Project kick-off: twist stepper for the home

Our retail customers want one machine for people who train in small flats. It is a twist stepper: the user stands on two pedals that move in opposite directions, and each pedal swings outward as it falls, so that the hips turn. It also has a handlebar, a step counter, two pairs of light dumbbells and a turning disc for waist exercise near the floor.

Targets
- 20,000 machines a year, at a works cost of no more than 60 euros each.
- A user of 100 kg, whose whole weight may stand on one pedal or on the disc. Home class (H) of EN ISO 20957.
- Half an hour a day for five years, indoors, without mains power.
- Heel travel of 150 to 250 mm, adjustable without tools. At the longest step the heel swings sideways by at least 100 mm.
- Each pedal takes a shoe 320 mm long and 120 mm wide.
- Handlebar height adjustable by at least 150 mm. It takes 300 N downward on one grip, and a forward push of 200 N.
- Disc at least 250 mm across, with its top no more than 70 mm above the floor in use. It stows on the machine without tools.
- Floor space with the disc stowed: no more than 700 x 550 mm.
- Mass no more than 19 kg, dumbbells included, so that one person can move it.
- Dumbbells of 0.45 and 0.9 kg each, within 25%, kept on the machine.
- The counter shows steps and time, and runs on one coin cell that the user can change.
- It must not mark a wooden floor.

Processes, suppliers and layout are open. Please come back with a layout, the load cases behind it and an honest list of what it misses.

**Design reasoning**

**What the user does to the machine**

A 100 kg user puts 1000 N on one tread. Half an hour a day for five years, at 30 strides a minute, is about 1.6 million strides. The home class has static tests above the user's weight, so I want about twice the working load before anything yields.

**One sloping axle gives both step and twist**

A level axle with a turntable under each foot would also twist, but it needs another bearing under each foot. A single sloping axle does both. Its angle sets the ratio of swing to fall. At 30 degrees from upright, a 150 mm step swings the heel 260 mm sideways, and the lowered heels would span over 570 mm, more than the width allowed. At 70 degrees, even a 250 mm step swings it only 91 mm. I take 50 degrees: 189 mm of fall gives about 158 mm of swing.

Both axles are S355 tube, 32 x 6, mitred and welded together inside an upright socket. An outer support would stand in the foot's way, so they are cantilevers. The stress at their shoulders is estimated at 110 MPa, still to be tested. Each pedal turns on two flanged nylon bushes. Rolling bearings would cost more and gain little at this speed.

**Pedals that cannot both fall**

The pedals need a positive coupling. A rope round a pulley is cheap, but it would be bent 1.6 million times under load. I use two links and a rocker instead. A bent crank plate on each pedal pulls its link, and the links stay in tension.

With 500 N on each tread, centred 286 mm behind the axle, each link pulls 500 x 286 x sin 50° / 69 = 1.6 kN. The rocker's pin takes 3.2 kN, 17 mm above its root. At 14 mm it would see about 200 MPa, so it is 16 mm: 200 x (14/16)³ = 134 MPa in S355. The cranks are 8 mm S355, with an estimated 155 MPa.

**Step height from one knob**

Two movable stops would have to be set alike. Instead, the rocker's pivot stands on a slider, which an M12 screw moves along the base. Rearward lifts both pedals away from fixed stops and lengthens the step. Nine millimetres, about five turns, takes the heel travel from 97 to 189 mm. The thread locks itself.

A hard rubber stop under each heel lands on the rear cross tube, about 168 mm from the centreline. That tube is 490 mm wide over its caps, against 400 at the front. At the front tube's width, the stop would land on the foot cap.

**Resistance without power**

Elastic bands give the effort back, and friction pads change as they wear. Oil cylinders do neither. The falling pedal has a torque of 1000 N x 286 mm x sin 50° = 219 N m. The cylinder acts at about 140 mm, so it carries 1.6 kN, or about 32 bar on its 24.9 mm bore.

A thin disc shuts the piston's ports on the way in, and oil takes a 1 mm bleed. On the way out the disc floats clear. Foam between the two tubes gives way to the rod's volume. The stroke is about 78 mm of an available 103. The heel's sideways swing would bend the rod in a plain hinge, so the lower end has a two-axis joint and the rod has a ball eye.

**Treads**

The treads are moulded ABS, 366 x 154 mm outside, with a rim and a ribbed underside. Two flat steel bars across each arm carry their sides. A wide washer nips the tread by 0.2 mm before it meets a steel sleeve, so most of the screw's tension rests on steel.

**Post and handlebar**

A 50 mm tube slides in a 60 mm one. Six holes at 40 mm give 200 mm of adjustment. At the highest setting, the forward push gives 200 N x 552 mm = 110 N m at the first hole above the guide bush, about 50 MPa in S235, and 200 N x 986 mm = 197 N m at the lower tube's screw holes, about 62 MPa. Two fingers on the tube's foot meet the bush before it can be pulled out. The lower tube stands on a ledge in the socket, held by four M8 screws, so the post comes off for transport.

The handlebar is 22 x 1.5 tube. With 300 N on one grip, 177 mm outside the clamp, it sees 53 N m, or about 114 MPa. Its strap is welded to it and screwed flat to the post, so it cannot turn.

**A disc that folds up**

With the disc down the machine is about 1050 mm long, so a fixed disc breaks the 700 mm limit. It sits on a cross of 40 x 20 x 1.5 tube, hinged at the front and held upright by a ring pin. Down, it stands on four rubber feet, each 200 mm from the disc's centre. With 1000 N at the centre, each tube of the cross carries half: 500 x 400 / 4 = 50 N m, or about 60 MPa where the arm is drilled.

A steel turntable bearing of this size would take too much of 60 euros. Instead, 48 steel balls of 12 mm run in grooves moulded into the ABS disc and an ABS race, which lies in a pressed steel pan. That is 21 N a ball if they share evenly.

**How it is made at 20,000 a year**

- Frames: stock tube, sawn, drilled and MIG welded, then powder coated with threads and seats masked. Closed hollows need vents. Socket and pedal sleeves are bored after welding, which pulls them out of round.
- Brackets: stamped from strip, so each has one thickness. One clevis pattern serves four places, 80,000 a year.
- Treads, racks, turning disc, race and counter case: injection moulded, with draft and even walls.
- Pistons, rod guides, swivels and spacers: pressed and sintered, with cross grooves and holes machined afterwards.
- Dumbbells: cast iron with PVC moulded over.
- Bought: ball eyes, seals, wrapped bushes, balls, circlips, the pull-pin knob, the reed switch and screws.

**Order of assembly**

1. Weld and coat the frames.
2. Fit the reed switch, screw, slider, knob and rocker to the base, then the lower post with its racks.
3. Complete each pedal with bushes, stop and tread. Slide it onto its axle and secure it with a circlip.
4. Bolt on links and cylinders; push on the foot caps.
5. Fit the upper post, lock, counter and handlebar.
6. Build the disc, hinge it and pin it. Lay in the dumbbells.

**Check against the brief**

- Works cost: not costed; pieces and labour must be priced against the 60 euros before release. Plain bushes, moulded ball tracks, stock tube and the shared clevis serve it.
- 100 kg on a pedal, and class H: to be tested. Of the pieces worked out above that carry the pedals, the cranks have the least margin: 355 / 155, about 2.3 to yield. A 14 mm rocker pin would have about 1.8, short of the two I want; at 16 mm it has about 2.6.
- 100 kg on the disc: to be tested. The ABS grooves may dent under the balls. On a T with three feet, weight more than about 55 mm to the side of the arm's centreline, or 74 mm beyond the disc's centre, would fall outside them and load the hinge, and the user could tip. The lines between the cross's four feet pass 200 x sin 45° = 141.4 mm from the centre, so they enclose the whole disc, whose edge is at 141 mm.
- Five years' use: to be tested. The margins above are to yield; fatigue of the axles' shoulders, cranks, rocker pin and welds has still to be worked out. No mains power: met.
- Heel travel: missed. It adjusts from 97 to 189 mm, against 150 to 250. Before release the slider must go further back, the cylinders need more stroke, and the links need front eyes that tilt further than the present 14 degrees; whether the raised treads still clear each other has to be worked out.
- Sideways swing: met, 158 mm where 100 is the least. Adjustment without tools: met.
- Shoe: met, about 357 x 145 mm inside the rim for a shoe of 320 x 120.
- Handlebar: 200 mm of adjustment for the 150 asked, met. The tubes carry both loads by the stresses above; the clamp and the welds are to be tested. The round post has no key, so the user must hold the bar square while the pin finds its hole.
- Disc: met, 282 mm across (at least 250) and 54 mm high (at most 70); it stows by a ring pin.
- Floor space: met, about 592 x 490 mm, inside 700 x 550.
- Mass: missed, about 21.7 kg against 19. The thick spine, socket, axles and cranks, and the bars under the treads, are the price of stiffness; the disc's cross weighs about 0.5 kg more than a T. About 2.7 kg must come out before release, and where has to be worked out, unless the buyer agrees to a higher limit.
- Dumbbells: met, 0.41 and 0.91 kg, within 25% of 0.45 and 0.9.
- Counter: not finished. A hatch with one screw is ready for a 3 V coin cell, but the cell's holder and the circuit are still to be designed.
- Floor marks: to be tested; only rubber and soft PVC touch the floor.

The stops give under load: an estimated 1 degree of extra pedal travel at 1000 N.

The changes still due before release are not in the model: it has the short heel travel, the mass of about 21.7 kg, and a counter without cell holder or circuit.

design.py (build123d, millimetres) builds the pieces and their assembly, and ends with product, the parts list, where each made piece names the folder of its shop programs. Its other words: bodies: what moves as one, the first standing still; joins: how the copies of a body hold; joints: a tree, each at 0 in the pose drawn; stops: copies that meet at the end of a range; loops: pins that close a linkage; couples: gears, screws, belts and cables; cables: drawn only; order: each copy with the way it comes from, and how far; show: about six seconds of the product at work; carries: the load of its use; yearly: how many are made in a year; spec: the ratings, loads, sizes and flows of such a product. Part 1 of 3:

FILE: design.py
"""Twist stepper with handlebar, dumbbell racks and a folding waist disc. The user faces +x."""
from math import atan2, cos, degrees, radians, sin, sqrt, tan

from build123d import *


RIGHT, LEFT = SIDES = (-1, 1)  # the sign of y
UP, DOWN = (Align.CENTER, Align.CENTER, Align.MIN), (Align.CENTER, Align.CENTER, Align.MAX)
CUT, KEEP = Mode.SUBTRACT, Mode.INTERSECT

# Stock: flat tubes are (width, height, wall, corner), round ones (diameter, wall)
BASE_TUBE, SPINE_TUBE, ARM_TUBE, FOLD_TUBE = (60, 25, 1.5, 3), (60, 25, 2.5, 4), (40, 30, 2, 4), (40, 20, 1.5, 3)
GUIDE_TUBE = 25, 35, 2, 3
SOCKET, LOWER_POST, UPPER_POST, BAR = (65, 3.5), (60, 1.5), (50, 1.5), (22, 1.5)
AXLE, SLEEVE, OUTER_TUBE, INNER_TUBE = (32, 6), (42.4, 3.2), (35, 2), (26.9, 1)
TIGHT, STRETCH, LAND, SHORT_LAND = 0.08, 1, 7, 2.8  # nylon is pressed in, soft caps stretch on; both grip on a straight land, with draft beyond it
SHEET, SHEET_R = 3, 3  # brackets: thickness and inside radius

# Base
FRONT_L, REAR_L, REAR_X = 394, 484, -380
CAP_L, CAP_WALL, CAP_GROOVES, CAP_PITCH = 64, 3, 8, 6.6
BASE_Z, BASE_TOP = CAP_WALL + BASE_TUBE[1] / 2, CAP_WALL + BASE_TUBE[1]
SPINE_L = -REAR_X  # the spine runs on under the socket, and the front tubes are welded to its sides
BULKHEAD_T = 4  # a plate closes the spine's front end, and carries the socket's front and the hinge bracket
SOCKET_TOP, POST_SCREW_Z = 193, 179
SOCKET_SEAT = LOWER_POST[0] + 0.6  # bored for the post once the axles are welded in

# Pedals; places on an axle are measured along it from the post's axis
AXLE_Z, AXLE_TILT = 90, 50  # degrees from upright
SLEEVE_AT, SLEEVE_L, CRANK_AT, ARM_AT = 88, 78, 89, 125
JOURNAL_D, JOURNAL_R, BUSH_L, BUSH_FLANGE, SHIM_T = 27.9, 1, 16, 2, 1  # the inner shim is wider, to clear the radius at the shoulder
KEY_W, KEY_H, END_PLAY = 3, 1, 0.6  # a rib on each bush lies in a keyway of the sleeve
SHOULDER_AT = SLEEVE_AT - BUSH_FLANGE - SHIM_T
GROOVE_AT, GROOVE_D, GROOVE_W = SLEEVE_AT + SLEEVE_L + BUSH_FLANGE + SHIM_T + END_PLAY, 26.6, 1.6  # for a circlip DIN 471 28 x 1.5
AXLE_L, AXLE_SEAT = 174, AXLE[0] + 0.2
ARM_L, ARM_COPE, CLEVIS_X, STOP_X, EYE_X = 440, 8, -356, -414, -43
DOUBLER = 50, 30, 3  # spreads the cylinder's push from the clevis to the arm's side walls
STOP_H, STOP_SEAT = 40, 8  # of hard rubber, 85 Shore A, so that the step ends before the links' eyes and the cylinders reach their own ends
EYE_WIRE, EYE_R, EYE_LEG = 3, 6, 12
TREAD_X, TREAD_SCREWS, TREAD_HEEL, TREAD_TOE, TREAD_WIDEST = -286, 100, -160, 206, (13, 77.2)
TREAD_SKIRT, TREAD_DECK, TREAD_WALL = 9, 20, 2.6
RIVET_NUT_HOLE, RIVET_NUT_HEAD = 9, (13, 1.5)  # M6 rivet nuts take the tread's screws
TREAD_SLEEVE, TREAD_SEAT, TREAD_NIP, TREAD_WASHER = (10, 1.8), 15.5, 0.2, 18  # a wide washer nips the tread, and then meets a steel sleeve
TREAD_SLEEVE_L = TREAD_SEAT - TREAD_NIP - RIVET_NUT_HEAD[1]
BEARER_X, BEARER, RIB_PITCH, RIB_T = 60, (20, 100, 8), 20, 2.2  # two flat bars across each arm keep the tread from tipping
CRANK_T, CRANK_R, CRANK_NECK, CRANK_WEB, CRANK_BENDS, CRANK_BEND_R = 8, 30, 32, 30, (100, 60), 8  # of the cold-forming grade S355MC
CRANK_SPANS = (-27, 24), (-29, 11)  # rear and front edge at each bend
CRANK_BOLT, CRANK_MAGNET, CRANK_END = (-15, -23), (-7, -6), 13  # on the hanging flange
CRANK_TURN = 1.5  # degrees rearward on its sleeve, so that the link's eye tilts alike at both ends of the step
PEDAL_DOWN = {RIGHT: 6.3, LEFT: 4.3}  # degrees below level, as it stands
STEP = (-22.5, 9.55)  # the right pedal's swing from stop to stop, with the longest step set: 189 at the heel, against 97 with the shortest

# Coupling and step height
ROCKER_X, ROCKER_ARM, ROCKER_T, ROCKER_MID, ROCKER_END = -140, 69, 6, 19, 11
HUB_D, HUB_L, HUB_BORE, HUB_BUSH_L = 24, 20, 18, 15
SLIDER_W, SLIDER_H, SLIDER_L, SLIDER_TAIL, SLIDER_STEP, SLIDER_LOW = 20, 30, 116, 15, 25, 14
SLIDER_HEAD, NECK_X, NECK_R, SLIDER_CHAMFER = 30, 35, 10.5, 0.5  # the head is wider round the rocker's pin; the chamfers clear the guide's corners
SLIDER_Z = BASE_TOP + GUIDE_TUBE[1] - GUIDE_TUBE[2] - SLIDER_H  # the links lift the slider's tail, so it runs under the guide's roof and spares the screw that bending
SLIDER_NOSE, SLIDER_PILOT, GUIDE_L = SLIDER_L - SLIDER_TAIL, 33, 72
PIN_D, PIN_FOOT, PIN_TOP = 16, 2 - SLIDER_LOW, 23.5  # plug-welded from under the slider
PIN_GROOVE = HUB_L + 0.5, 15.2, 1.1  # place, diameter and width, for a circlip DIN 471 16 x 1
SLIDER_TRAVEL, STOP_PIN_X, STOP_PIN_D, STOP_PIN_L = (-6, 3), 52, 4, 16  # a pin in a hole of the guide ends the travel
SCREW_Z, SCREW_TIP, SCREW_L, SCREW_D, SCREW_THREAD, SCREW_PITCH, SCREW_SHANK, SCREW_COLLAR = 49, -61, 129, 12, 32, 1.75, 10.9, (18, 4)
BEARING_D, BEARING_L, BEARING_X, BEARING_BORE, SCREW_SLEEVE = 20, 18, 17, 11.2, (14, 1.4)
KNOB_D, KNOB_H, KNOB_HUB_D, KNOB_HUB_L, KNOB_GRIP, KNOB_PIN = 54, 18, 18, 19, 12, 6
FRICTION_GAP = 2  # the thread locks itself under load; an O-ring squeezed between sleeve and bearing keeps the idle knob from shaking round
SCREW_SLEEVE_L = SCREW_TIP + SCREW_L - KNOB_GRIP - BEARING_X - BEARING_L - FRICTION_GAP
SPACER_D, SPACER_BORE, SPACER_L, SPACER_FLANGE = 11.5, 8.2, 4, (16, 1.5)  # hardened, with the flange on bare plate and clear of the tilted eye's shank; the 10.9 bolts are tightened to 24 N m
BALL_W, ROD_END_L, LINK_ROD_L = 12, 36, 80
SENSOR_D, SENSOR_PITCH, SENSOR_L, SENSOR_Z, SENSOR_OUT, SENSOR_TURN = 8, 1, 20, 75, 42, 16  # it closes with the right pedal 9.5 degrees below level, and opens at 5.5
MAGNET_D, MAGNET_L, MAGNET_OUT = 6, 10, 6  # the magnet stands proud of the crank, whose steel would short it

CLEVIS, FORK = (20.5, 25, 8.2), (16, 24, 6.2)  # gap, reach and hole
ANCHOR_SLEEVE_L = BALL_W + 2 * SPACER_L  # the sleeve, or an eye with its spacers, slips into the stamped clevis, whose legs close on it as the bolt is tightened
TAB_W, ANCHOR_Y, ANCHOR_Z = 22, 119, 16
SWIVEL_L, SWIVEL_W, SWIVEL_H, SWIVEL_EYE = 19, 19.4, 15, 10
FORK_SLEEVE_L = FORK[0] - 0.5  # it slips into the stamped fork, whose legs close on it as the rivet is set
ANCHOR_D, FORK_D, WRAP_T, WRAP_L, RUNNING = 12, 10, 1, 15, 0.04  # bolt and rivet each clamp a sleeve, on which the swivel turns in a wrapped bush
BOTTOM_D, BOTTOM_T, SPIGOT_L, TUBE_L, TUBE_PITCH, TUBE_THREAD = 38, 7, 4, 172, 1, 12
COVER_D, COVER_L, COVER_T, COVER_R, COVER_HOLE, COVER_THREAD = 40, 16, 3, 2.5, 11, 10
SPANNER_R, SPANNER_D, ROD_FLATS, ROD_FLATS_L = 13.5, 3, 6, 4  # two holes in the cover take a pin spanner, and flats on the rod's tip hold it against the piston's nut
GLAND_SEAT, GLAND_SEAT_L, LEAD_IN = 31.4, 16, (0.5, 2)  # the outer tube is bored for the guide's O-ring, and both tubes have a lead-in of 14 degrees
GLAND_L, GLAND_GROOVE, SEAL_D, SEAL_L, INNER_L = 18, 28.1, 18, 6, 154  # the cover, tightened to 30 N m, clamps the inner tube between guide and bottom, where its faced foot seals
NOTCH_W, NOTCH_H = 4, 2  # oil passes through a notch in the guide, over the inner tube's end, to the reservoir between the tubes
CUSHION, CUSHION_L = (29, 1.5), 140  # closed-cell foam between the tubes gives way to the rod's volume, so that the slanting cylinder draws no air
ROD_D, ROD_L, ROD_TIP, ROD_RUN_OUT, ROD_TAIL = 10, 128, 17, 3, 21
PISTON_D, PISTON_L, PISTON_GROOVE, PISTON_BORE, RING_W, RING_AT = 24.7, 10, 21.6, 6.1, 2.6, 3.7
PORT_D, PORT_R, PORTS, BLEED_D, BLEED_R = 2.4, 6.7, 6, 1, 9.5  # going in, the disc shuts the ports and the oil takes the bleed
VALVE_D, VALVE_BORE, VALVE_T, VALVE_HUB, VALVE_LIFT = 17.4, 9.5, 0.3, 9.2, 1.2  # going out, the disc floats off the ports, as far as the nut's washer
TUBE_AT = FORK[1] + BOTTOM_T
GLAND_AT = TUBE_AT + SPIGOT_L + INNER_L
COVER_AT = GLAND_AT + GLAND_L + COVER_T - COVER_L

# Post and handlebar
LOWER_Z, LOWER_TOP, UPPER_Z, UPPER_TOP, COLLAR_H = 138, 607, 440, 950, 50
LOCK_Z, LOCK_PITCH, LOCK_HOLES, LOCK_HOLE, BOSS_D, BOSS_L, BOSS_THREAD, BOSS_PITCH = 573, 40, 6, 9, 22, 21.5, 16, 1.5
LOCK_GAP = 2  # the lock's body is screwed in by its knob until it presses the upper post against liner and shoe, with this much to spare
LOCK_L = LOCK_GAP + BOSS_L + LOWER_POST[0] / 2 - LOWER_POST[1] - UPPER_POST[0] / 2
LINER_L, LINER_FLANGE, SHOE_T, SHOE_PIN, SLIP = 70, 7, 4, 7, 0.15  # liner, shoe and cap slip into the raw tubes and are pinned or screwed there
POST_PLAY, SHOE_PLAY = 0.2, 0.35  # a side, in the liner's mouth and round the shoe, which runs in raw tube
FINGER_W, FINGER_H, SHOE_FLATS = 16, 45, UPPER_POST[0]  # the shoe's two fingers meet the liner while two diameters of post are still inside
CAP_SCREW_Z = -7
BAR_X, BAR_Z, BAR_LEAN, BAR_R, BAR_TURNS, BAR_RUNS = 46, 887, 4, 48, (78, 71), (113, 141, 72)
GRIP_D, GRIP_FROM = 34, 58
SEAT_T, SEAT_GAP, SEAT_NOTCH, CLAMP_H, CLAMP_SCREWS = 4, 24, 22.4, 72, 26
SEAT_DEPTH = BAR_X - sqrt((UPPER_POST[0] / 2) ** 2 - (SEAT_GAP / 2) ** 2)
STRAP_W, STRAP_CORNER, STRAP_HOLE, STRAP_BEND = 26, 8, 8.6, 50  # the strap is welded to the bar, so that it can't turn, and its ears are screwed flat to nuts in the seat

# Racks and dumbbells
RACK_Z, RACK_W, RACK_H, RACK_BACK, RACK_WEB, RACK_FRONT, RACK_WALL = 446, 66, 198, 16, 38, 68, 3
RACK_BOX, RACK_SEAT, CRADLE_OUT = (-31, 53), 35.4, 55
SMALL, LARGE = (22, 41, 25, 130), (27, 54, 31, 156)  # handle, bell diameter, bell length, length
CRADLES = {SMALL: (68, (52, 101)), LARGE: (-70, (70, -30))}  # height on the rack, and where the scoop above runs out
VINYL, CORE_PIN, CORE_DEPTH = 3, 8, 8

# Counter
COUNTER_AT, COUNTER_TILT, COUNTER_W, COUNTER_SPLIT, COUNTER_H, COUNTER_WALL = (26, 0, 974), 35, 84, 24, 32, 2
BOARD_W, BOARD_H, BOARD_T, BOARD_Z, BOARD_SCREWS, BOARD_HOLE = 66, 40, 1.6, 20, 28, 3.2
LCD_Y, LCD_Z, LCD_PINS, LCD_PITCH, LCD_PIN_Y, LCD_HOLE, BUTTON_Y = 9, 26.4, 12, 2.54, -13.27, 0.9, -12.6
WINDOW, LENS, LCD_PAD_X = (41, 18), (47, 22, 0.8), 19  # the glass lies between two rubber pads and a lens that is glued behind the window
HATCH_W, HATCH_L, HATCH_Y, HATCH_SCREW, TONGUE = 36, 33, -3, 25.5, (16, 2.5)  # over the cell
MOUNT_SCREWS, LEAD_AT, LEAD_D, PEG_AT = ((-7, -15), (7, -15)), (18, -15), 2.5, 3.5  # the lead is tied to a peg beside its hole
PLUG_D, PLUG_L, PLUG_Z = 6, 18, (160, 830)  # the lead parts at the post's foot and behind the grommet, and every hole on its way passes a plug
LEAD_HOLE, LEAD_HOLE_D, GROMMET_HOLE = (LEAD_AT[0] - 2.2, LEAD_AT[1]), PLUG_D + 1, 12

# Waist disc; places on the arm are measured from the floor, and the disc's own heights from the arm's face
FOLD_X, FOLD_Z, PIN_Z, DISC_Z, CROSS_R, FEET_OUT = 122, 23, 55, 276, 222, 200  # the lines between the four feet enclose the whole disc
HINGE_GAP, HINGE_Z, HINGE_TALL, HINGE_HALF, FOLD_MITRE = 43.8, 6, 66, 13, 15
FOLD_END = FOLD_Z - HINGE_Z - SHEET - FOLD_TUBE[1] / 2 * tan(radians(FOLD_MITRE))  # the end's long edge stands on the bracket's floor
FOLD_L = DISC_Z + CROSS_R - FOLD_Z
FOOT_D, FOOT_H, FOOT_SEAT = 26, FOLD_Z - FOLD_TUBE[1] / 2, 5
PAN_R, PAN_FLAT, PAN_H, PAN_T, DISC_R, DISC_SKIRT, DISC_T = 136, 124, 13, 1.5, 141, 8, 3.5
SPINDLE, SPINDLE_TOP, SPINDLE_HOLE, PAN_HOLE, DISC_BORE, DISC_HUB = (12, 1.8), 8.7, 12.2, 13, 12.6, 8.1  # the bolt clamps a spindle to the arm's far wall, and the hub turns under the nut's washer
SPINDLE_FOOT = FOLD_TUBE[2] - FOLD_TUBE[1]
BALL_D, RACES = 12, {116: 24, 78: 16, 40: 8}  # radius and number of balls
TRACK_R, TRACK_DEPTH, TRACK_W, RACE_FLOOR, RACE_WEB = 6.15, 1.8, 11, 3, 2  # they run in close grooves, of the disc and of a race that lies in the pan
BALL_Z = PAN_T + RACE_FLOOR + BALL_D / 2
BALLS = [(r * cos(radians(360 * k / n)), r * sin(radians(360 * k / n))) for r, n in RACES.items() for k in range(n)]

# Drilled holes: (mouth, direction, diameter, depth)
QUARTERS = ((0, -1), (1, 0), (0, 1), (-1, 0))
SPINE_HOLES = [((0, -BASE_TUBE[1] / 2, SPINE_L / 2), (0, 1, 0), 4, 4)]  # vent
ARM_HOLES = [*[((TREAD_X + k * TREAD_SCREWS, 0, ARM_TUBE[1] / 2), (0, 0, -1), RIVET_NUT_HOLE, 4) for k in SIDES], ((STOP_X, 0, -ARM_TUBE[1] / 2), (0, 0, 1), 3.8, 4)]
FOLD_HOLES = [
    *[((0, -FOLD_TUBE[0] / 2, z - FOLD_Z), (0, 1, 0), d, FOLD_TUBE[0]) for z, d in ((FOLD_Z, 8.2), (PIN_Z, 6.2))],
    *[((k * FOLD_TUBE[1] / 2, 0, DISC_Z - FOLD_Z), (-k, 0, 0), d, 4) for k, d in ((1, 8.2), (-1, SPINDLE_HOLE))],
    *[((FOLD_TUBE[1] / 2, 0, DISC_Z + k * FEET_OUT - FOLD_Z), (-1, 0, 0), 3.8, 4) for k in SIDES],
]
CROSS_HOLES = [((0, FOLD_TUBE[1] / 2, FEET_OUT), (0, -1, 0), 3.8, 4)]
SEAT_HOLES = [((k * CLAMP_SCREWS, 0, 0), (0, 0, 1), 9, SEAT_T) for k in SIDES]
GUIDE_HOLES = [((-GUIDE_TUBE[0] / 2, 0, -SOCKET[0] / 2 - ROCKER_X - STOP_PIN_X - sum(SLIDER_TRAVEL) / 2), (1, 0, 0), STOP_PIN_D + SLIDER_TRAVEL[1] - SLIDER_TRAVEL[0], 4)]
SLIDER_HOLES = [
    ((0, 0, SLIDER_LOW), (0, 0, -1), PIN_D, SLIDER_LOW),
    ((SLIDER_NOSE, 0, SCREW_Z - SLIDER_Z), (-1, 0, 0), SCREW_D, 28),  # tapped M12
    ((STOP_PIN_X, SLIDER_W / 2, BASE_TOP + GUIDE_TUBE[1] / 2 - SLIDER_Z), (0, -1, 0), STOP_PIN_D, SLIDER_W),
]
BLEED_HOLES = [((0, BLEED_R, PISTON_L), (0, 0, -1), BLEED_D, PISTON_L)]
SWIVEL_HOLES = [((0, 0, SWIVEL_W / 2), (0, 0, -1), ANCHOR_D + 2 * WRAP_T, SWIVEL_W), ((-SWIVEL_L, -SWIVEL_H / 2, 0), (0, 1, 0), FORK_D + 2 * WRAP_T, SWIVEL_H)]  # reamed
COVER_HOLES = [((k * SPANNER_R, 0, COVER_L), (0, 0, -1), SPANNER_D, COVER_T) for k in SIDES]
KNOB_HOLES = [((0, -KNOB_HUB_D / 2, KNOB_PIN), (0, 1, 0), 4, KNOB_HUB_D)]
SCREW_HOLES = [((0, -SCREW_SHANK / 2, SCREW_L - KNOB_GRIP + KNOB_PIN), (0, 1, 0), 4, SCREW_SHANK)]


def bore_of(stock):
    return stock[0] / 2 - stock[1]


SPIGOTS = bore_of(OUTER_TUBE) - 0.15, bore_of(INNER_TUBE) - 0.15  # radii that centre the cylinder's tubes


def radial(stock, way, z, d):
    """A hole through one wall of an upright tube."""
    return (way[0] * stock[0] / 2, way[1] * stock[0] / 2, z), (-way[0], -way[1], 0), d, stock[1] + d / 5 + 1


SOCKET_HOLES = [*[radial(SOCKET, way, POST_SCREW_Z, 9) for way in QUARTERS], radial(SOCKET, (1, 0), SCREW_Z, BEARING_D), radial(SOCKET, (-1, 0), SCREW_Z, BEARING_D)]
SENSOR_HOLES = [radial(SOCKET, (sin(radians(SENSOR_TURN)), -cos(radians(SENSOR_TURN))), SENSOR_Z, SENSOR_D)]  # tapped M8 x 1
LOWER_HOLES = [
    *[radial(LOWER_POST, way, POST_SCREW_Z, 9) for way in QUARTERS],
    *[radial(LOWER_POST, (0, s), RACK_Z + y, 2.8) for s in SIDES for y, _ in CRADLES.values()],
    radial(LOWER_POST, (-1, 0), LOCK_Z, BOSS_D),
]
LINER_HOLES = [(*radial(LOWER_POST, (-1, 0), LOCK_Z - LOWER_TOP, BOSS_THREAD + 0.25)[:3], 10)]  # the lock's body keeps the liner in
LEAD_Z = BAR_Z + 12
UPPER_HOLES = [*[radial(UPPER_POST, (-1, 0), LOCK_Z + k * LOCK_PITCH, LOCK_HOLE) for k in range(LOCK_HOLES)], radial(UPPER_POST, (1, 0), LEAD_Z, GROMMET_HOLE),
               *[radial(UPPER_POST, (0, s), UPPER_Z + SHOE_PIN, 4) for s in SIDES], radial(UPPER_POST, (-1, 0), UPPER_TOP + CAP_SCREW_Z, 3.2)]
SHOE_HOLES = [(*radial(UPPER_POST, (0, s), SHOE_PIN, 4)[:3], 6) for s in SIDES]


def point(frame, x=0, y=0, z=0):
    return (frame * Pos(x, y, z)).position


def way(frame, x=0, y=0, z=1):
    return point(frame, x, y, z) - frame.position


def aimed(origin, z, y):
    """A frame at origin with that z axis, and its y axis as near to y as can be."""
    return Plane(origin, x_dir=Vector(y).cross(Vector(z)), z_dir=z).location


# Frames of the moving parts, as the machine stands
FLIP = Rot(180, 0, 0)
AXLES = {s: Pos(0, 0, AXLE_Z) * Rot(-s * AXLE_TILT, 0, 0) for s in SIDES}
SWUNG = {s: AXLES[s] * Rot(0, 0, -s * PEDAL_DOWN[s]) for s in SIDES}
ARMS = {s: SWUNG[s] * Pos(0, 0, ARM_AT) * Rot(s * AXLE_TILT, 0, 0) for s in SIDES}
TREADS = {s: ARMS[s] * Pos(TREAD_X, 0, ARM_TUBE[1] / 2) for s in SIDES}
STOPS = {s: ARMS[s] * Pos(STOP_X, 0, -ARM_TUBE[1] / 2) * FLIP for s in SIDES}
WEB = {s: Pos(0, s * CRANK_NECK, -CRANK_BEND_R) * Rot(-s * CRANK_BENDS[0], 0, 0) * Pos(0, 0, CRANK_BEND_R) for s in SIDES}
FLANGE = {s: WEB[s] * Pos(0, s * CRANK_WEB, CRANK_BEND_R + CRANK_T) * Rot(s * CRANK_BENDS[1], 0, 0) * Pos(0, 0, -CRANK_BEND_R - CRANK_T) for s in SIDES}
CRANK_HOLES = {s: [(tuple(point(FLANGE[s], CRANK_MAGNET[0], -s * CRANK_MAGNET[1])), tuple(way(FLANGE[s])), MAGNET_D + 0.1, CRANK_T)] for s in SIDES}
CRANKS = {s: SWUNG[s] * Pos(0, 0, CRANK_AT) * Rot(0, 0, s * CRANK_TURN) for s in SIDES}
BALL_OUT = SPACER_L + BALL_W / 2
PIVOT = Pos(ROCKER_X, 0, SLIDER_Z + SLIDER_LOW)
CRANK_BALLS = {s: CRANKS[s] * FLANGE[s] * Pos(CRANK_BOLT[0], -s * CRANK_BOLT[1], CRANK_T + BALL_OUT) for s in SIDES}

ROCKER = PIVOT * Rot(0, 0, degrees(atan2(CRANK_BALLS[RIGHT].position.X - CRANK_BALLS[LEFT].position.X, 2 * ROCKER_ARM))) * Pos(0, 0, 1)
ROCKER_BALLS = {s: ROCKER * Pos(0, s * ROCKER_ARM, ROCKER_T + BALL_OUT) for s in SIDES}
LINK_ENDS = {s: [aimed(a.position, a.position - b.position, way(a)) for a, b in ((CRANK_BALLS[s], ROCKER_BALLS[s]), (ROCKER_BALLS[s], CRANK_BALLS[s]))] for s in SIDES}
LINK_L = {s: (CRANK_BALLS[s].position - ROCKER_BALLS[s].position).length for s in SIDES}
DOUBLERS = {s: ARMS[s] * Pos(CLEVIS_X, 0, -ARM_TUBE[1] / 2) * FLIP for s in SIDES}

HEEL_CLEVISES = {s: DOUBLERS[s] * Pos(0, 0, DOUBLER[2]) for s in SIDES}
BASE_CLEVISES = {s: Pos(-BASE_TUBE[0] / 2, s * ANCHOR_Y, ANCHOR_Z) * Rot(0, -90, 0) for s in SIDES}
HEELS = {s: HEEL_CLEVISES[s] * Pos(0, 0, CLEVIS[1]) * Rot(s * 90, 0, 0) for s in SIDES}
ANCHORS = {s: BASE_CLEVISES[s] * Pos(0, 0, CLEVIS[1]) * Rot(-s * 90, 0, 0) for s in SIDES}
REACH = {s: HEELS[s].position - ANCHORS[s].position for s in SIDES}
SWIVELS = {s: Pos(ANCHORS[s].position) * Rot(0, degrees(atan2(REACH[s].Z, -REACH[s].X)), 0) for s in SIDES}
BARRELS = {s: aimed(point(SWIVELS[s], -SWIVEL_L), HEELS[s].position - point(SWIVELS[s], -SWIVEL_L), way(SWIVELS[s])) for s in SIDES}
ROD_EYES = {s: aimed(HEELS[s].position, way(BARRELS[s]), way(HEELS[s])) for s in SIDES}
RODS = {s: ROD_EYES[s] * Pos(0, 0, -ROD_END_L - 4 - ROD_L) for s in SIDES}
ROD_OUT = {s: (RODS[s].position - BARRELS[s].position).length for s in SIDES}
ROD_SHUT, ROD_OPEN = COVER_AT + COVER_L - ROD_L, GLAND_AT - SPIGOT_L
SENSOR = Rot(0, 0, SENSOR_TURN) * Pos(0, -SENSOR_OUT, SENSOR_Z) * Rot(-90, 0, 0)
VALVES = {s: RODS[s] * Pos(0, 0, -PISTON_L) * FLIP for s in SIDES}
SCREW = Pos(SCREW_TIP, 0, SCREW_Z) * Rot(0, 90, 0)
KNOB = SCREW * Pos(0, 0, SCREW_L - KNOB_GRIP)
BOSS = Pos(LOWER_POST[1] - LOWER_POST[0] / 2, 0, LOCK_Z) * Rot(0, -90, 0)
LOCK = BOSS * Pos(0, 0, BOSS_L + LOCK_GAP)
AROUND = [aimed((0, 0, POST_SCREW_Z), (x, y, 0), (0, 0, 1)) for x, y in QUARTERS]
RACKS = {s: aimed((0, 0, RACK_Z), (0, s, 0), (0, 0, 1)) for s in SIDES}
HANDLEBAR = Pos(BAR_X, 0, BAR_Z) * Rot(0, -BAR_LEAN, 0)
CLAMP = Pos(BAR_X, 0, BAR_Z) * Rot(0, 90, 0)
COUNTER = Pos(COUNTER_AT) * Rot(0, -COUNTER_TILT, 0) * Rot(0, 0, -90)
FOLD = Pos(FOLD_X, 0, FOLD_Z)
CROSS = Pos(FOLD_X, 0, DISC_Z) * Rot(90, 0, -90)
CROSS_ENDS = [*[CROSS * turn * Pos(0, 0, CROSS_R) for turn in (Location(), FLIP)], FOLD * Pos(0, 0, FOLD_L) * Rot(0, 0, 90)]
DISC = Pos(FOLD_X - FOLD_TUBE[1] / 2, 0, DISC_Z) * Rot(0, -90, 0)
FEET = [Pos(FOLD_X + FOLD_TUBE[1] / 2, y, z) * Rot(0, 90, 0) for y, z in ((-FEET_OUT, DISC_Z), (FEET_OUT, DISC_Z), (0, DISC_Z + FEET_OUT), (0, DISC_Z - FEET_OUT))]
HINGE_OUT = HINGE_GAP / 2 + SHEET
HINGE_PIN, RING_PIN = [Pos(FOLD_X, 0, z) * Rot(90, 0, 0) for z in (FOLD_Z, PIN_Z)]
CAPS = [Pos(x, s * (length / 2 + CAP_WALL - CAP_L), BASE_Z) * Rot(-s * 90, 0, 0) for x, length in ((0, FRONT_L), (REAR_X, REAR_L)) for s in SIDES]
POST_CAP_HOLES = [*[(tuple(point(COUNTER, x, y) - Vector(0, 0, UPPER_TOP)), tuple(way(COUNTER, z=-1)), 2.3, 8.5) for x, y in MOUNT_SCREWS], (*radial(UPPER_POST, (-1, 0), CAP_SCREW_Z, 2.3)[:3], 13)]


# Features that several pieces share
def drill(holes):
    for mouth, direction, d, depth in holes:
        with Locations(Plane(mouth, z_dir=direction)):
            Cylinder(d / 2, depth, align=UP, mode=CUT)


def round_tube(stock, z0, z1, holes=()):
    with BuildPart() as tube:
        with BuildSketch(Plane.XY.offset(z0)):
            Circle(stock[0] / 2)
            Circle(stock[0] / 2 - stock[1], mode=CUT)
        extrude(amount=z1 - z0)
        drill(holes)
    return tube.part


def flat_tube(stock, start, end, holes=(), plane=Plane.XY):
    w, h, wall, r = stock
    with BuildPart() as tube:
        with BuildSketch(plane.offset(start)):
            RectangleRounded(w, h, r)
            RectangleRounded(w - 2 * wall, h - 2 * wall, r - wall, mode=CUT)
        extrude(amount=end - start)
        drill(holes)
    return tube.part


def outline(*corners):
    """A polygon of (x, y) corners, and (x, y, radius) where they are round."""
    with BuildSketch() as sketch:
        with BuildLine():
            Polyline(*[c[:2] for c in corners], close=True)
        make_face()
        for x, y, r in [c for c in corners if len(c) == 3]:
            fillet(sketch.vertices().sort_by_distance((x, y, 0))[0], r)
    return sketch.sketch


def revolved(*corners):
    """A round body from its (radius, z) corners."""
    with BuildPart() as body:
        with BuildSketch(Plane.XZ):
            add(outline(*corners))
        revolve(axis=Axis.Z)
    return body.part


def channel(side, gap, t=SHEET, r=SHEET_R):
    """A U of sheet along x, its web on z = 0, both legs with the outline side."""
    top, half = side.bounding_box().max.Y + 1, gap / 2
    with BuildPart() as bracket:
        with BuildSketch(Plane.XZ):
            add(side)
        extrude(amount=gap, both=True)
        with BuildSketch(Plane.YZ):
            add(outline((-half - t, top), (-half - t, 0, r + t), (half + t, 0, r + t), (half + t, top), (half, top), (half, t, r), (-half, t, r), (-half, top)))
        extrude(amount=200, both=True, mode=KEEP)
    return bracket.part


# Base
def make_front_tube():
    return flat_tube(BASE_TUBE, SPINE_TUBE[0] / 2, FRONT_L / 2)


def make_bulkhead():
    with BuildPart() as plate:
        Box(SPINE_TUBE[0], BULKHEAD_T, SPINE_TUBE[1])
    return plate.part


def make_rear_tube():
    return flat_tube(BASE_TUBE, -REAR_L / 2, REAR_L / 2)


def make_spine():
    return flat_tube(SPINE_TUBE, 0, SPINE_L, SPINE_HOLES)


def make_socket():
    with BuildPart() as socket:
        add(round_tube(SOCKET, BASE_TOP, SOCKET_TOP, SOCKET_HOLES + SENSOR_HOLES))
        with Locations(*AXLES.values()):
            Cylinder(AXLE_SEAT / 2, SOCKET[0] + 10, align=UP, mode=CUT)
        drill([((0, 0, SOCKET_TOP), (0, 0, -1), SOCKET_SEAT, SOCKET_TOP - LOWER_Z)])
    return socket.part


def make_axle():
    bore, bar, journal = bore_of(AXLE), AXLE[0] / 2, JOURNAL_D / 2
    with BuildPart() as axle:
        add(revolved((bore, -30), (bar, -30), (bar, SHOULDER_AT), (journal, SHOULDER_AT, JOURNAL_R), (journal, GROOVE_AT), (GROOVE_D / 2, GROOVE_AT), (GROOVE_D / 2, GROOVE_AT + GROOVE_W),
                     (journal, GROOVE_AT + GROOVE_W), (journal, AXLE_L - 0.8), (journal - 0.8, AXLE_L), (bore, AXLE_L)))
        split(bisect_by=Plane.XY.rotated((90 - AXLE_TILT, 0, 0)))  # the axles' mitre is welded on top and below, through the loose socket's open ends
    return axle.part


def make_guide():
    return flat_tube(GUIDE_TUBE, 0, GUIDE_L, GUIDE_HOLES)


def make_screw_bearing():
    return round_tube((BEARING_D, (BEARING_D - BEARING_BORE) / 2), 0, BEARING_L)


def tab(gap, reach, hole):
    with BuildSketch() as side:
        Rectangle(TAB_W, reach, align=(Align.CENTER, Align.MIN))
        with Locations((0, reach)):
            Circle(TAB_W / 2)
            Circle(hole / 2, mode=CUT)
    return side.sketch


def make_clevis():
    return channel(tab(*CLEVIS), CLEVIS[0])


def cheek():
    root, low, top = BASE_TUBE[0] / 2 + BULKHEAD_T - FOLD_X, BASE_TOP - HINGE_Z, HINGE_TALL - HINGE_Z
    with BuildSketch() as side:
        add(outline((root, 0), (HINGE_HALF, 0), (HINGE_HALF, top, 10), (-HINGE_HALF, top, 10), (-HINGE_HALF, low, 4), (root, low, 2)))
        for z, d in ((FOLD_Z, 8.3), (PIN_Z, 6.3)):
            with Locations((0, z - HINGE_Z)):
                Circle(d / 2, mode=CUT)
    return side.sketch


def make_hinge_bracket():
    return channel(cheek(), HINGE_GAP)


def make_foot_cap():
    w, h, _, r = BASE_TUBE
    floor = CAP_L - CAP_WALL
    with BuildPart() as cap:
        with BuildSketch():
            RectangleRounded(w + 2 * CAP_WALL, h + 2 * CAP_WALL, r + 2)
        extrude(amount=CAP_L, taper=0.55)
        fillet(cap.faces().sort_by(Axis.Z)[-1].edges(), 2)
        for depth, draft in ((SHORT_LAND, 0), (SHORT_LAND - floor, -0.6)):
            with BuildSketch(Plane.XY.offset(floor - SHORT_LAND)):
                RectangleRounded(w - STRETCH, h - STRETCH, r - STRETCH / 2)
            extrude(amount=depth, taper=draft, mode=CUT)
        with BuildSketch():  # grooves along the top and down the end
            with Locations((0, h / 2 + CAP_WALL + 1)), GridLocations(CAP_PITCH, 0, CAP_GROOVES, 1):
                Rectangle(1.4, 3.6)
        extrude(amount=CAP_L, taper=-0.55, mode=CUT)
        with Locations((0, 0, CAP_L)), GridLocations(CAP_PITCH, 0, CAP_GROOVES, 1):
            Box(2.2, 2 * h, 1.6, mode=CUT)
    return cap.part


# Pedals
def make_right_arm():
    with BuildPart() as arm:
        add(flat_tube(ARM_TUBE, -ARM_L, -ARM_COPE, ARM_HOLES, Plane.YZ))
        Cylinder(SLEEVE[0] / 2, 100, rotation=(AXLE_TILT, 0, 0), mode=CUT)  # coped to the sleeve
    return arm.part


def make_left_arm():
    return mirror(make_right_arm(), Plane.XZ)


def doubler_plan():
    with BuildSketch() as plan:
        RectangleRounded(*DOUBLER[:2], 3)
    return plan.sketch


def make_doubler():
    with BuildPart() as plate:
        extrude(doubler_plan(), DOUBLER[2])
    return plate.part


def make_bearer():
    with BuildPart() as bar:
        Box(*BEARER, align=UP)
    return bar.part


def make_sleeve():
    with BuildPart() as sleeve:
        add(round_tube(SLEEVE, 0, SLEEVE_L))
        Box(bore_of(SLEEVE) + KEY_H + 0.3, KEY_W, SLEEVE_L, align=(Align.MIN, Align.CENTER, Align.MIN), mode=CUT)
    return sleeve.part


def crank_flats():
    """The flange round the sleeve, the web between the bends, and the flange that hangs below them."""
    x, y = CRANK_R * cos(radians(8)), -CRANK_R * sin(radians(8))
    ((rear, front), (low_rear, low_front)), end = CRANK_SPANS, CRANK_BOLT[1] - CRANK_END
    with BuildSketch() as upper:
        Circle(CRANK_R)
        add(outline((rear, -CRANK_NECK), (front, -CRANK_NECK), (x, y), (-x, y)))
        Circle(SLEEVE[0] / 2 + 0.1, mode=CUT)
    with BuildSketch() as lower:
        add(outline((low_rear, 0), (low_rear, end, 12), (CRANK_BOLT[0] + CRANK_END, end, 12), (low_front, -10, 25), (low_front, 0)))
        with Locations(CRANK_BOLT):
            Circle(4.1, mode=CUT)
    return upper.sketch, outline((rear, 0), (low_rear, -CRANK_WEB), (low_front, -CRANK_WEB), (front, 0)), lower.sketch


def make_right_crank():
    frames = Location(), WEB[RIGHT], FLANGE[RIGHT]
    with BuildPart() as crank:
        for frame, flat in zip(frames, crank_flats()):
            extrude(frame * flat, CRANK_T, dir=way(frame))
        for frame, (rear, front), angle, z in zip(frames[1:], CRANK_SPANS, CRANK_BENDS, (-CRANK_BEND_R, CRANK_BEND_R + CRANK_T)):
            section = frame * Rot(90, 0, 0) * outline((rear, 0), (front, 0), (front, CRANK_T), (rear, CRANK_T))
            revolve(section, Axis(point(frame, z=z), (z, 0, 0)), angle)
        drill(CRANK_HOLES[RIGHT])
    return crank.part


def make_left_crank():
    return mirror(make_right_crank(), Plane.XZ)


def make_cord_eye():
    with BuildPart() as eye:
        with BuildLine(Plane.YZ):
            Line((-EYE_R, 0), (-EYE_R, EYE_LEG))
            ThreePointArc((-EYE_R, EYE_LEG), (0, EYE_LEG + EYE_R), (EYE_R, EYE_LEG))
            Line((EYE_R, EYE_LEG), (EYE_R, 0))
        with BuildSketch(), Locations((0, -EYE_R)):
            Circle(EYE_WIRE / 2)
        sweep()
    return eye.part


def make_pivot_bush():
    bore, seat = JOURNAL_D / 2 + 0.25, bore_of(SLEEVE) + TIGHT / 2
    with BuildPart() as bush:
        add(revolved((bore, 0), (SLEEVE[0] / 2 - 0.5, 0), (SLEEVE[0] / 2 - 0.5, BUSH_FLANGE), (seat, BUSH_FLANGE), (seat, BUSH_FLANGE + LAND),
                     (seat - 0.12, BUSH_L - 1.5), (seat - 0.5, BUSH_L), (bore + 0.16, BUSH_L), (bore, LAND)))
        with Locations((seat, 0, BUSH_FLANGE)):
            Box(2 * KEY_H, KEY_W - 0.4, SHORT_LAND, align=UP)
    return bush.part


def make_axle_cap():
    stem = bore_of(AXLE) + STRETCH / 2
    with BuildPart() as cap:
        with BuildSketch(Plane.XZ):
            with BuildLine():
                TangentArc((0, 11), (22, 1), tangent=(1, 0))
                Polyline((22, 1), (22.2, -4), (20.2, -4), (20, 0))
                TangentArc((0, 8.8), (20, 0), tangent=(1, 0))
                Line((0, 8.8), (0, 11))
            make_face()
        revolve(axis=Axis.Z)
        add(revolved((stem - 3, -12), (stem - 1, -12), (stem, -LAND), (stem, 0), (stem + 0.8, 0), (stem + 0.9, 6.5), (stem - 3.4, 8)))  # grips in the axle
    return cap.part


def tread_plan(inset):
    heel, toe, side = (TREAD_HEEL + 5 + inset, 60 - inset), (TREAD_TOE - 6 - inset, 56 - inset), (TREAD_WIDEST[0], TREAD_WIDEST[1] - inset)
    with BuildSketch() as plan:
        with BuildLine():
            ThreePointArc(heel, side, toe)
            mirror(about=Plane.XZ)
            ThreePointArc(toe, (TREAD_TOE - inset, 0), (toe[0], -toe[1]))
            ThreePointArc(heel, (TREAD_HEEL + inset, 0), (heel[0], -heel[1]))
        make_face()
        fillet(plan.vertices(), 22 - inset)
    return plan.sketch


def tread_slab(*levels):
    """A drafted body between two (height, inset) levels of the tread's outline."""
    with BuildPart() as slab:
        loft([Pos(0, 0, z) * tread_plan(inset) for z, inset in levels])
    return slab.part


def make_tread():
    under, bore, screws = TREAD_DECK - TREAD_WALL, TREAD_SLEEVE[0] / 2 + 0.2, [(k * TREAD_SCREWS, 0) for k in SIDES]
    well = TREAD_WASHER / 2 + 0.4
    with BuildPart() as ribs:
        for grid, size in (((0, 30, 1, 4), (370, RIB_T)), ((RIB_PITCH, 0, 17, 1), (RIB_T, 160))):
            with BuildSketch(Plane.XY.offset(under)), Locations((RIB_PITCH, 0)), GridLocations(*grid):
                Rectangle(*size)
            extrude(amount=-under, taper=0.6)
        for plane, full, shallow in ((Plane.YZ, 40, 65), (Plane.XZ, 160, 190)):  # they rise into the skirt at the sides and the toe
            with BuildSketch(plane):
                add(outline((-full, 0), (full, 0), (shallow, TREAD_SKIRT + 1), (250, TREAD_SKIRT + 1), (250, under), (-250, under), (-250, TREAD_SKIRT + 1), (-shallow, TREAD_SKIRT + 1)))
            extrude(amount=250, both=True, mode=KEEP)
        with BuildSketch(), GridLocations(2 * BEARER_X, 0, 2, 1):
            Rectangle(BEARER[0] + 2, 160)
        extrude(amount=BEARER[2], taper=1, mode=CUT)
    with BuildPart() as tread:
        add(tread_slab((TREAD_SKIRT, 0), (36, 1)))
        split(bisect_by=Plane((TREAD_HEEL, 0, TREAD_DECK + 4), z_dir=(-1, 0, 36)), keep=Keep.BOTTOM)  # the rim rises to the toe
        add(tread_slab((TREAD_DECK, 4.6), (36, 3.8)), mode=CUT)
        add(tread_slab((TREAD_SKIRT, TREAD_WALL), (under, TREAD_WALL + 0.3)), mode=CUT)
        lip = tread_slab((-ARM_TUBE[1], 0.6), (TREAD_SKIRT, 0)) - tread_slab((-ARM_TUBE[1], TREAD_WALL - 0.5), (TREAD_SKIRT, TREAD_WALL))
        add(split(lip, Plane((TREAD_HEEL + 8, 0, 0), z_dir=(-20, 0, 1)), mode=Mode.PRIVATE))  # hangs over the arm's open end
        add(ribs.part & tread_slab((0, 2), (under, 1.4)))
        with BuildSketch(Plane.XY.offset(TREAD_DECK)):  # curved grip ribs at heel and toe
            with Locations((40, 0)):
                for r in range(172, 60, -11):
                    Circle(r + 1.5)
                    Circle(r - 1.5, mode=CUT)
            with Locations((85, 0)):
                Rectangle(110, 200, mode=CUT)
            add(tread_plan(16), mode=KEEP)
            with Locations(*screws):
                Circle(well + 1.5, mode=CUT)
            with Locations(*[(x, y) for x in range(-12, 130, 16) for y in range(-48, 49, 16) if abs(x - TREAD_SCREWS) + abs(y) > 15]):
                Circle(1.8)  # pips
        extrude(amount=1.5)
        with Locations(*screws):
            add(revolved((3, 0), (7.2, 0), (7.4, TREAD_SEAT - 3), (well + 2.4, TREAD_SEAT - 3), (well + 2.6, under), (3, under)))
            add(revolved((0, 0), (bore + 0.2, 0), (bore, TREAD_SEAT), (well, TREAD_SEAT), (well + 0.2, TREAD_DECK), (0, TREAD_DECK)), mode=CUT)
            Cylinder(RIVET_NUT_HEAD[0] / 2 + 1, RIVET_NUT_HEAD[1], align=UP, mode=CUT)
    return tread.part

def make_tread_sleeve():
    return round_tube(TREAD_SLEEVE, 0, TREAD_SLEEVE_L)


def make_stop():
    return revolved((2.5, 0), (12.5, 0), (15.5, STOP_H, 6), (6, STOP_H), (5.5, STOP_SEAT), (2.5, STOP_SEAT))

# Coupling
def make_slider():
    with BuildPart() as slider:
        with BuildSketch(Plane.YZ.offset(-SLIDER_TAIL)), Locations((0, SLIDER_H / 2)):
            RectangleRounded(SLIDER_HEAD, SLIDER_H, 1)
        extrude(amount=SLIDER_L)
        for z, height, wider, slope in ((0, SLIDER_H, 0, 0), (0, SLIDER_CHAMFER, SLIDER_CHAMFER, 45), (SLIDER_H, -SLIDER_CHAMFER, SLIDER_CHAMFER, 45)):  # the shank's sides and their chamfers
            with BuildSketch(Plane.XY.offset(z)), Locations((NECK_X + SLIDER_L / 2, 0)), GridLocations(0, SLIDER_W + 2 * NECK_R, 1, 2):
                SlotCenterToCenter(SLIDER_L, 2 * (NECK_R + wider))
            extrude(amount=height, taper=slope, mode=CUT)
        with Locations((SLIDER_STEP, 0, SLIDER_LOW)):
            Box(SLIDER_L, SLIDER_L, SLIDER_H, align=(Align.MAX, Align.CENTER, Align.MIN), mode=CUT)
        drill([*SLIDER_HOLES, (*SLIDER_HOLES[1][:2], SCREW_D - SCREW_PITCH, SLIDER_PILOT)])
    return slider.part


def make_rocker_pin():
    r, (at, root, width) = PIN_D / 2 - 0.02, PIN_GROOVE
    return revolved((0, PIN_FOOT), (r, PIN_FOOT), (r, at), (root / 2, at), (root / 2, at + width), (r, at + width), (r, PIN_TOP - 0.8), (r - 0.8, PIN_TOP), (0, PIN_TOP))


def rocker_plan():
    with BuildSketch() as plan:
        tip = ROCKER_ARM + ROCKER_END
        add(outline((ROCKER_MID + 1, 0, 60), (ROCKER_END - 1, tip, 9), (1 - ROCKER_END, tip, 9), (-ROCKER_MID - 1, 0, 60), (1 - ROCKER_END, -tip, 9), (ROCKER_END - 1, -tip, 9)))
        Circle(HUB_D / 2 + 0.1, mode=CUT)
        with GridLocations(0, 2 * ROCKER_ARM, 1, 2):
            Circle(4.1, mode=CUT)
    return plan.sketch


def make_rocker():
    with BuildPart() as rocker:
        extrude(rocker_plan(), ROCKER_T, dir=(0, 0, 1))
    return rocker.part


def make_rocker_hub():
    return round_tube((HUB_D, (HUB_D - HUB_BORE) / 2), 0, HUB_L)


def make_rocker_cap():
    grip = (HUB_D - STRETCH) / 2
    return revolved((grip + 1, 0), (17, 0), (16.95, 2), (14, 3.5), (13.7, 27, 12), (0, 27), (0, 24), (grip - 0.3, 24, 8), (grip, 2 + LAND), (grip, 2))


def screw_profile(thread_d):
    shank, (collar, thick), face = SCREW_SHANK / 2, SCREW_COLLAR, BEARING_X - SCREW_TIP  # the collar bears on the bearing's inner end
    return [(0, 0), (shank - 0.6, 0), (thread_d / 2, 1), (thread_d / 2, SCREW_THREAD), (shank, SCREW_THREAD + 0.1), (shank, face - thick), (collar / 2, face - thick), (collar / 2, face), (shank, face), (shank, SCREW_L), (0, SCREW_L)]


def make_step_screw():
    with BuildPart() as screw:
        add(revolved(*screw_profile(SCREW_D)))  # M12
        drill(SCREW_HOLES)
    return screw.part


def make_screw_sleeve():
    return round_tube(SCREW_SLEEVE, 0, SCREW_SLEEVE_L)


def fluted(z0, z1):
    """The grip of a knob."""
    with BuildPart() as grip:
        with BuildSketch(Plane.XY.offset(z0)):
            Circle(KNOB_D / 2)
        extrude(amount=z1 - z0, taper=1.5)
        fillet(grip.faces().sort_by(Axis.Z)[-1].edges(), 3)
        with Locations((0, 0, z0)), PolarLocations(KNOB_D / 2 + 4.5, 10, start_angle=18):
            Cone(6, 6 + (z1 - z0) / 35, z1 - z0, align=UP, mode=CUT)
    return grip.part


def make_step_knob(drilled=True):
    top, hub, bore = KNOB_HUB_L + KNOB_H, KNOB_HUB_D / 2, SCREW_SHANK / 2 + 0.05
    with BuildPart() as knob:
        add(fluted(KNOB_HUB_L, top))
        add(revolved((0, KNOB_HUB_L), (KNOB_D / 2 - 4, KNOB_HUB_L), (KNOB_D / 2 - 4.4, top - 3, 1.5), (0, top - 3)), mode=CUT)
        add(revolved((bore + 0.1, 0), (hub - 0.6, 0), (hub, top - 3), (bore - 0.4, top - 3), (bore, KNOB_GRIP), (bore, KNOB_GRIP - LAND)))
        drill(KNOB_HOLES * drilled)
    return knob.part


def make_spacer():
    bore, (flange, thick) = SPACER_BORE / 2, SPACER_FLANGE
    return revolved((bore, 0), (flange / 2, 0), (flange / 2, thick), (SPACER_D / 2, thick), (SPACER_D / 2, SPACER_L), (bore, SPACER_L))


# Cylinders
def swivel_blank():
    with BuildPart() as blank:
        with BuildSketch():
            Circle(SWIVEL_EYE)
            RectangleRounded(SWIVEL_L + SWIVEL_W / 2, SWIVEL_H, 3, align=(Align.MAX, Align.CENTER))
            Circle(SWIVEL_HOLES[0][2] / 2 - 0.15, mode=CUT)
        extrude(amount=SWIVEL_W / 2, both=True)
    return blank.part


def make_swivel():
    with BuildPart() as swivel:
        add(swivel_blank())
        drill(SWIVEL_HOLES)
    return swivel.part


def make_anchor_sleeve():
    return make_washer(CLEVIS[2], ANCHOR_D - RUNNING, ANCHOR_SLEEVE_L)


def make_fork_sleeve():
    return make_washer(FORK[2], FORK_D - RUNNING, FORK_SLEEVE_L)


def make_fork():
    return channel(tab(*FORK), FORK[0])


def make_cylinder_bottom():
    outer, inner = SPIGOTS
    first, second = BOTTOM_T + SPIGOT_L, BOTTOM_T + 2 * SPIGOT_L
    return revolved((0, 0), (BOTTOM_D / 2, 0), (BOTTOM_D / 2, BOTTOM_T), (outer, BOTTOM_T), (outer, first), (inner, first), (inner, second - 1), (inner - 1, second), (0, second))


def make_outer_tube():
    bore, out, seat, (wider, long), floor = bore_of(OUTER_TUBE), OUTER_TUBE[0] / 2, GLAND_SEAT / 2, LEAD_IN, TUBE_L - GLAND_SEAT_L
    return revolved((bore, 0), (out, 0), (out, TUBE_L), (seat + wider, TUBE_L), (seat, TUBE_L - long), (seat, floor), (bore, floor - 1))  # M35 x 1 on its upper end


def make_inner_tube():
    bore, out, (wider, long) = bore_of(INNER_TUBE), INNER_TUBE[0] / 2, LEAD_IN
    return revolved((bore, 0), (out, 0), (out, INNER_L), (bore + wider, INNER_L), (bore, INNER_L - long))


def make_air_cushion():
    return round_tube(CUSHION, 0, CUSHION_L)


def make_rod_guide(groove=True):
    outer, inner, bore = GLAND_SEAT / 2 - 0.1, SPIGOTS[1], ROD_D / 2 + 0.05
    with BuildPart() as guide:
        add(revolved((bore, -SPIGOT_L), (inner, -SPIGOT_L), (inner, 0), (outer, 0), (outer, GLAND_L), (SEAL_D / 2, GLAND_L), (SEAL_D / 2, GLAND_L - SEAL_L), (bore, GLAND_L - SEAL_L)))
        with Locations((0, 2 - inner, NOTCH_H)):
            Box(NOTCH_W, outer, GLAND_L, align=(Align.CENTER, Align.MAX, Align.MAX), mode=CUT)
        if groove:
            add(round_tube((GLAND_GROOVE + 10, 5), RING_AT, RING_AT + RING_W), mode=CUT)
    return guide.part


def make_cylinder_cover():
    major, floor, out = OUTER_TUBE[0] / 2, COVER_L - COVER_T, COVER_D / 2
    minor = major - 0.55 * TUBE_PITCH
    with BuildPart() as cover:
        add(revolved((major, 0), (out, 0), (out, COVER_L, COVER_R), (COVER_HOLE / 2, COVER_L), (COVER_HOLE / 2, floor), (minor, floor), (minor, COVER_THREAD), (major, COVER_THREAD)))  # M35 x 1
        drill(COVER_HOLES)
    return cover.part


def make_piston_rod():
    r, shoulder, top = ROD_D / 2, ROD_L - ROD_RUN_OUT, ROD_L + ROD_TIP
    with BuildPart() as rod:
        add(revolved((0, -ROD_TAIL), (2.3, -ROD_TAIL), (3, 0.7 - ROD_TAIL), (3, 0), (r, 0), (r, shoulder - 2), (r - 0.6, shoulder), (4, shoulder), (4, top - 0.8), (3.2, top), (0, top)))  # M6 and M8
        with Locations((0, 0, top)), GridLocations(0, ROD_FLATS + ROD_D, 1, 2):
            Box(ROD_D, ROD_D, ROD_FLATS_L, align=DOWN, mode=CUT)
    return rod.part


def make_piston(machined=True):
    with BuildPart() as piston:
        Cylinder(PISTON_D / 2, PISTON_L, align=UP)
        Cylinder(VALVE_HUB / 2, VALVE_T + VALVE_LIFT, align=DOWN)
        Cylinder(PISTON_BORE / 2, 2 * PISTON_L, mode=CUT)
        with PolarLocations(PORT_R, PORTS):
            Cylinder(PORT_D / 2, PISTON_L, align=UP, mode=CUT)
        if machined:
            add(round_tube((PISTON_GROOVE + 10, 5), RING_AT, RING_AT + RING_W), mode=CUT)
            drill(BLEED_HOLES)
    return piston.part


def make_valve_disc():
    return round_tube((VALVE_D, (VALVE_D - VALVE_BORE) / 2), 0, VALVE_T)


# Post and handlebar
def make_lower_post():
    return round_tube(LOWER_POST, LOWER_Z, LOWER_TOP, LOWER_HOLES)


def make_upper_post():
    return round_tube(UPPER_POST, UPPER_Z, UPPER_TOP, UPPER_HOLES)


def make_lock_boss():
    return round_tube((BOSS_D, (BOSS_D - BOSS_THREAD) / 2), 0, BOSS_L)  # tapped M16 x 1.5


def make_collar():
    bore = LOWER_POST[0] / 2 + 0.15
    return revolved((bore + 0.9, 0), (SOCKET[0] / 2 + 1.5, 0), (bore + 1.8, COLLAR_H, 1), (bore, COLLAR_H))


def make_post_liner(drilled=True):
    """It fills the gap between the tubes at its mouth; below, both its faces are drafted away from them."""
    outer, bore = bore_of(LOWER_POST) - SLIP, UPPER_POST[0] / 2 + POST_PLAY
    with BuildPart() as liner:
        add(revolved((bore, 0), (bore, -LAND), (bore + 0.6, -LINER_L), (outer - 0.6, -LINER_L), (outer, -LAND), (outer, 0), (33, 0), (32.8, LINER_FLANGE, 2.5), (bore + 3.5, LINER_FLANGE), (bore + 3.3, 3, 1), (bore + 0.5, 3)))
        drill(LINER_HOLES * drilled)
    return liner.part


def make_post_shoe(drilled=True):
    """Steadies the upper post's foot and stops it under the liner"""
    plug, rim = bore_of(UPPER_POST) - SLIP, bore_of(LOWER_POST) - SHOE_PLAY
    with BuildPart() as shoe:
        add(revolved((12, -SHOE_T), (rim - 0.1, -SHOE_T), (rim, 0), (plug, 0), (plug, LAND), (plug - 0.6, 14), (plug - 2.4, 14), (plug - 2.7, -1, 1), (12, -1)))
        with BuildSketch():  # the fingers stand between the tubes
            Circle(rim)
            Circle(UPPER_POST[0] / 2 + POST_PLAY, mode=CUT)
            Rectangle(LOWER_POST[0], FINGER_W, mode=KEEP)
        extrude(amount=FINGER_H, taper=0.6)
        with GridLocations(0, SHOE_FLATS + 10, 1, 2):  # flats pass the racks' screws
            Box(60, 10, SHOE_T, align=DOWN, mode=CUT)
        drill(SHOE_HOLES * drilled)
    return shoe.part


def make_post_cap(drilled=True):
    plug, top = bore_of(UPPER_POST) - SLIP, UPPER_POST[0] / 2 + 0.5
    with BuildPart() as cap:
        add(revolved((0, 3), (top - 0.1, 3, 1.5), (top, 0), (plug, 0), (plug, -SHORT_LAND), (plug - 0.15, -12), (plug - 0.6, -14), (plug - 2.4, -14), (plug - 2.7, 0), (0, 0)))
        with BuildSketch(), Locations((5.5 - plug, 0)):  # a rib for the screw
            RectangleRounded(9, 5.8, 1)
        extrude(amount=-12, taper=0.6)
        with BuildSketch(Plane.XY.offset(3)), Locations(*[(1, -x) for x, _ in MOUNT_SCREWS]):
            RectangleRounded(42, 5.7, 2)
        ears = extrude(amount=20, taper=1, mode=Mode.PRIVATE)
        add(ears - Pos(0, 0, -UPPER_TOP) * COUNTER * counter_body(0))
        drill(POST_CAP_HOLES * drilled)
    return cap.part


def seat_side():
    return outline((-CLAMP_H / 2, 0), (CLAMP_H / 2, 0), (CLAMP_H / 2, SEAT_DEPTH, 3), (-CLAMP_H / 2, SEAT_DEPTH, 3))
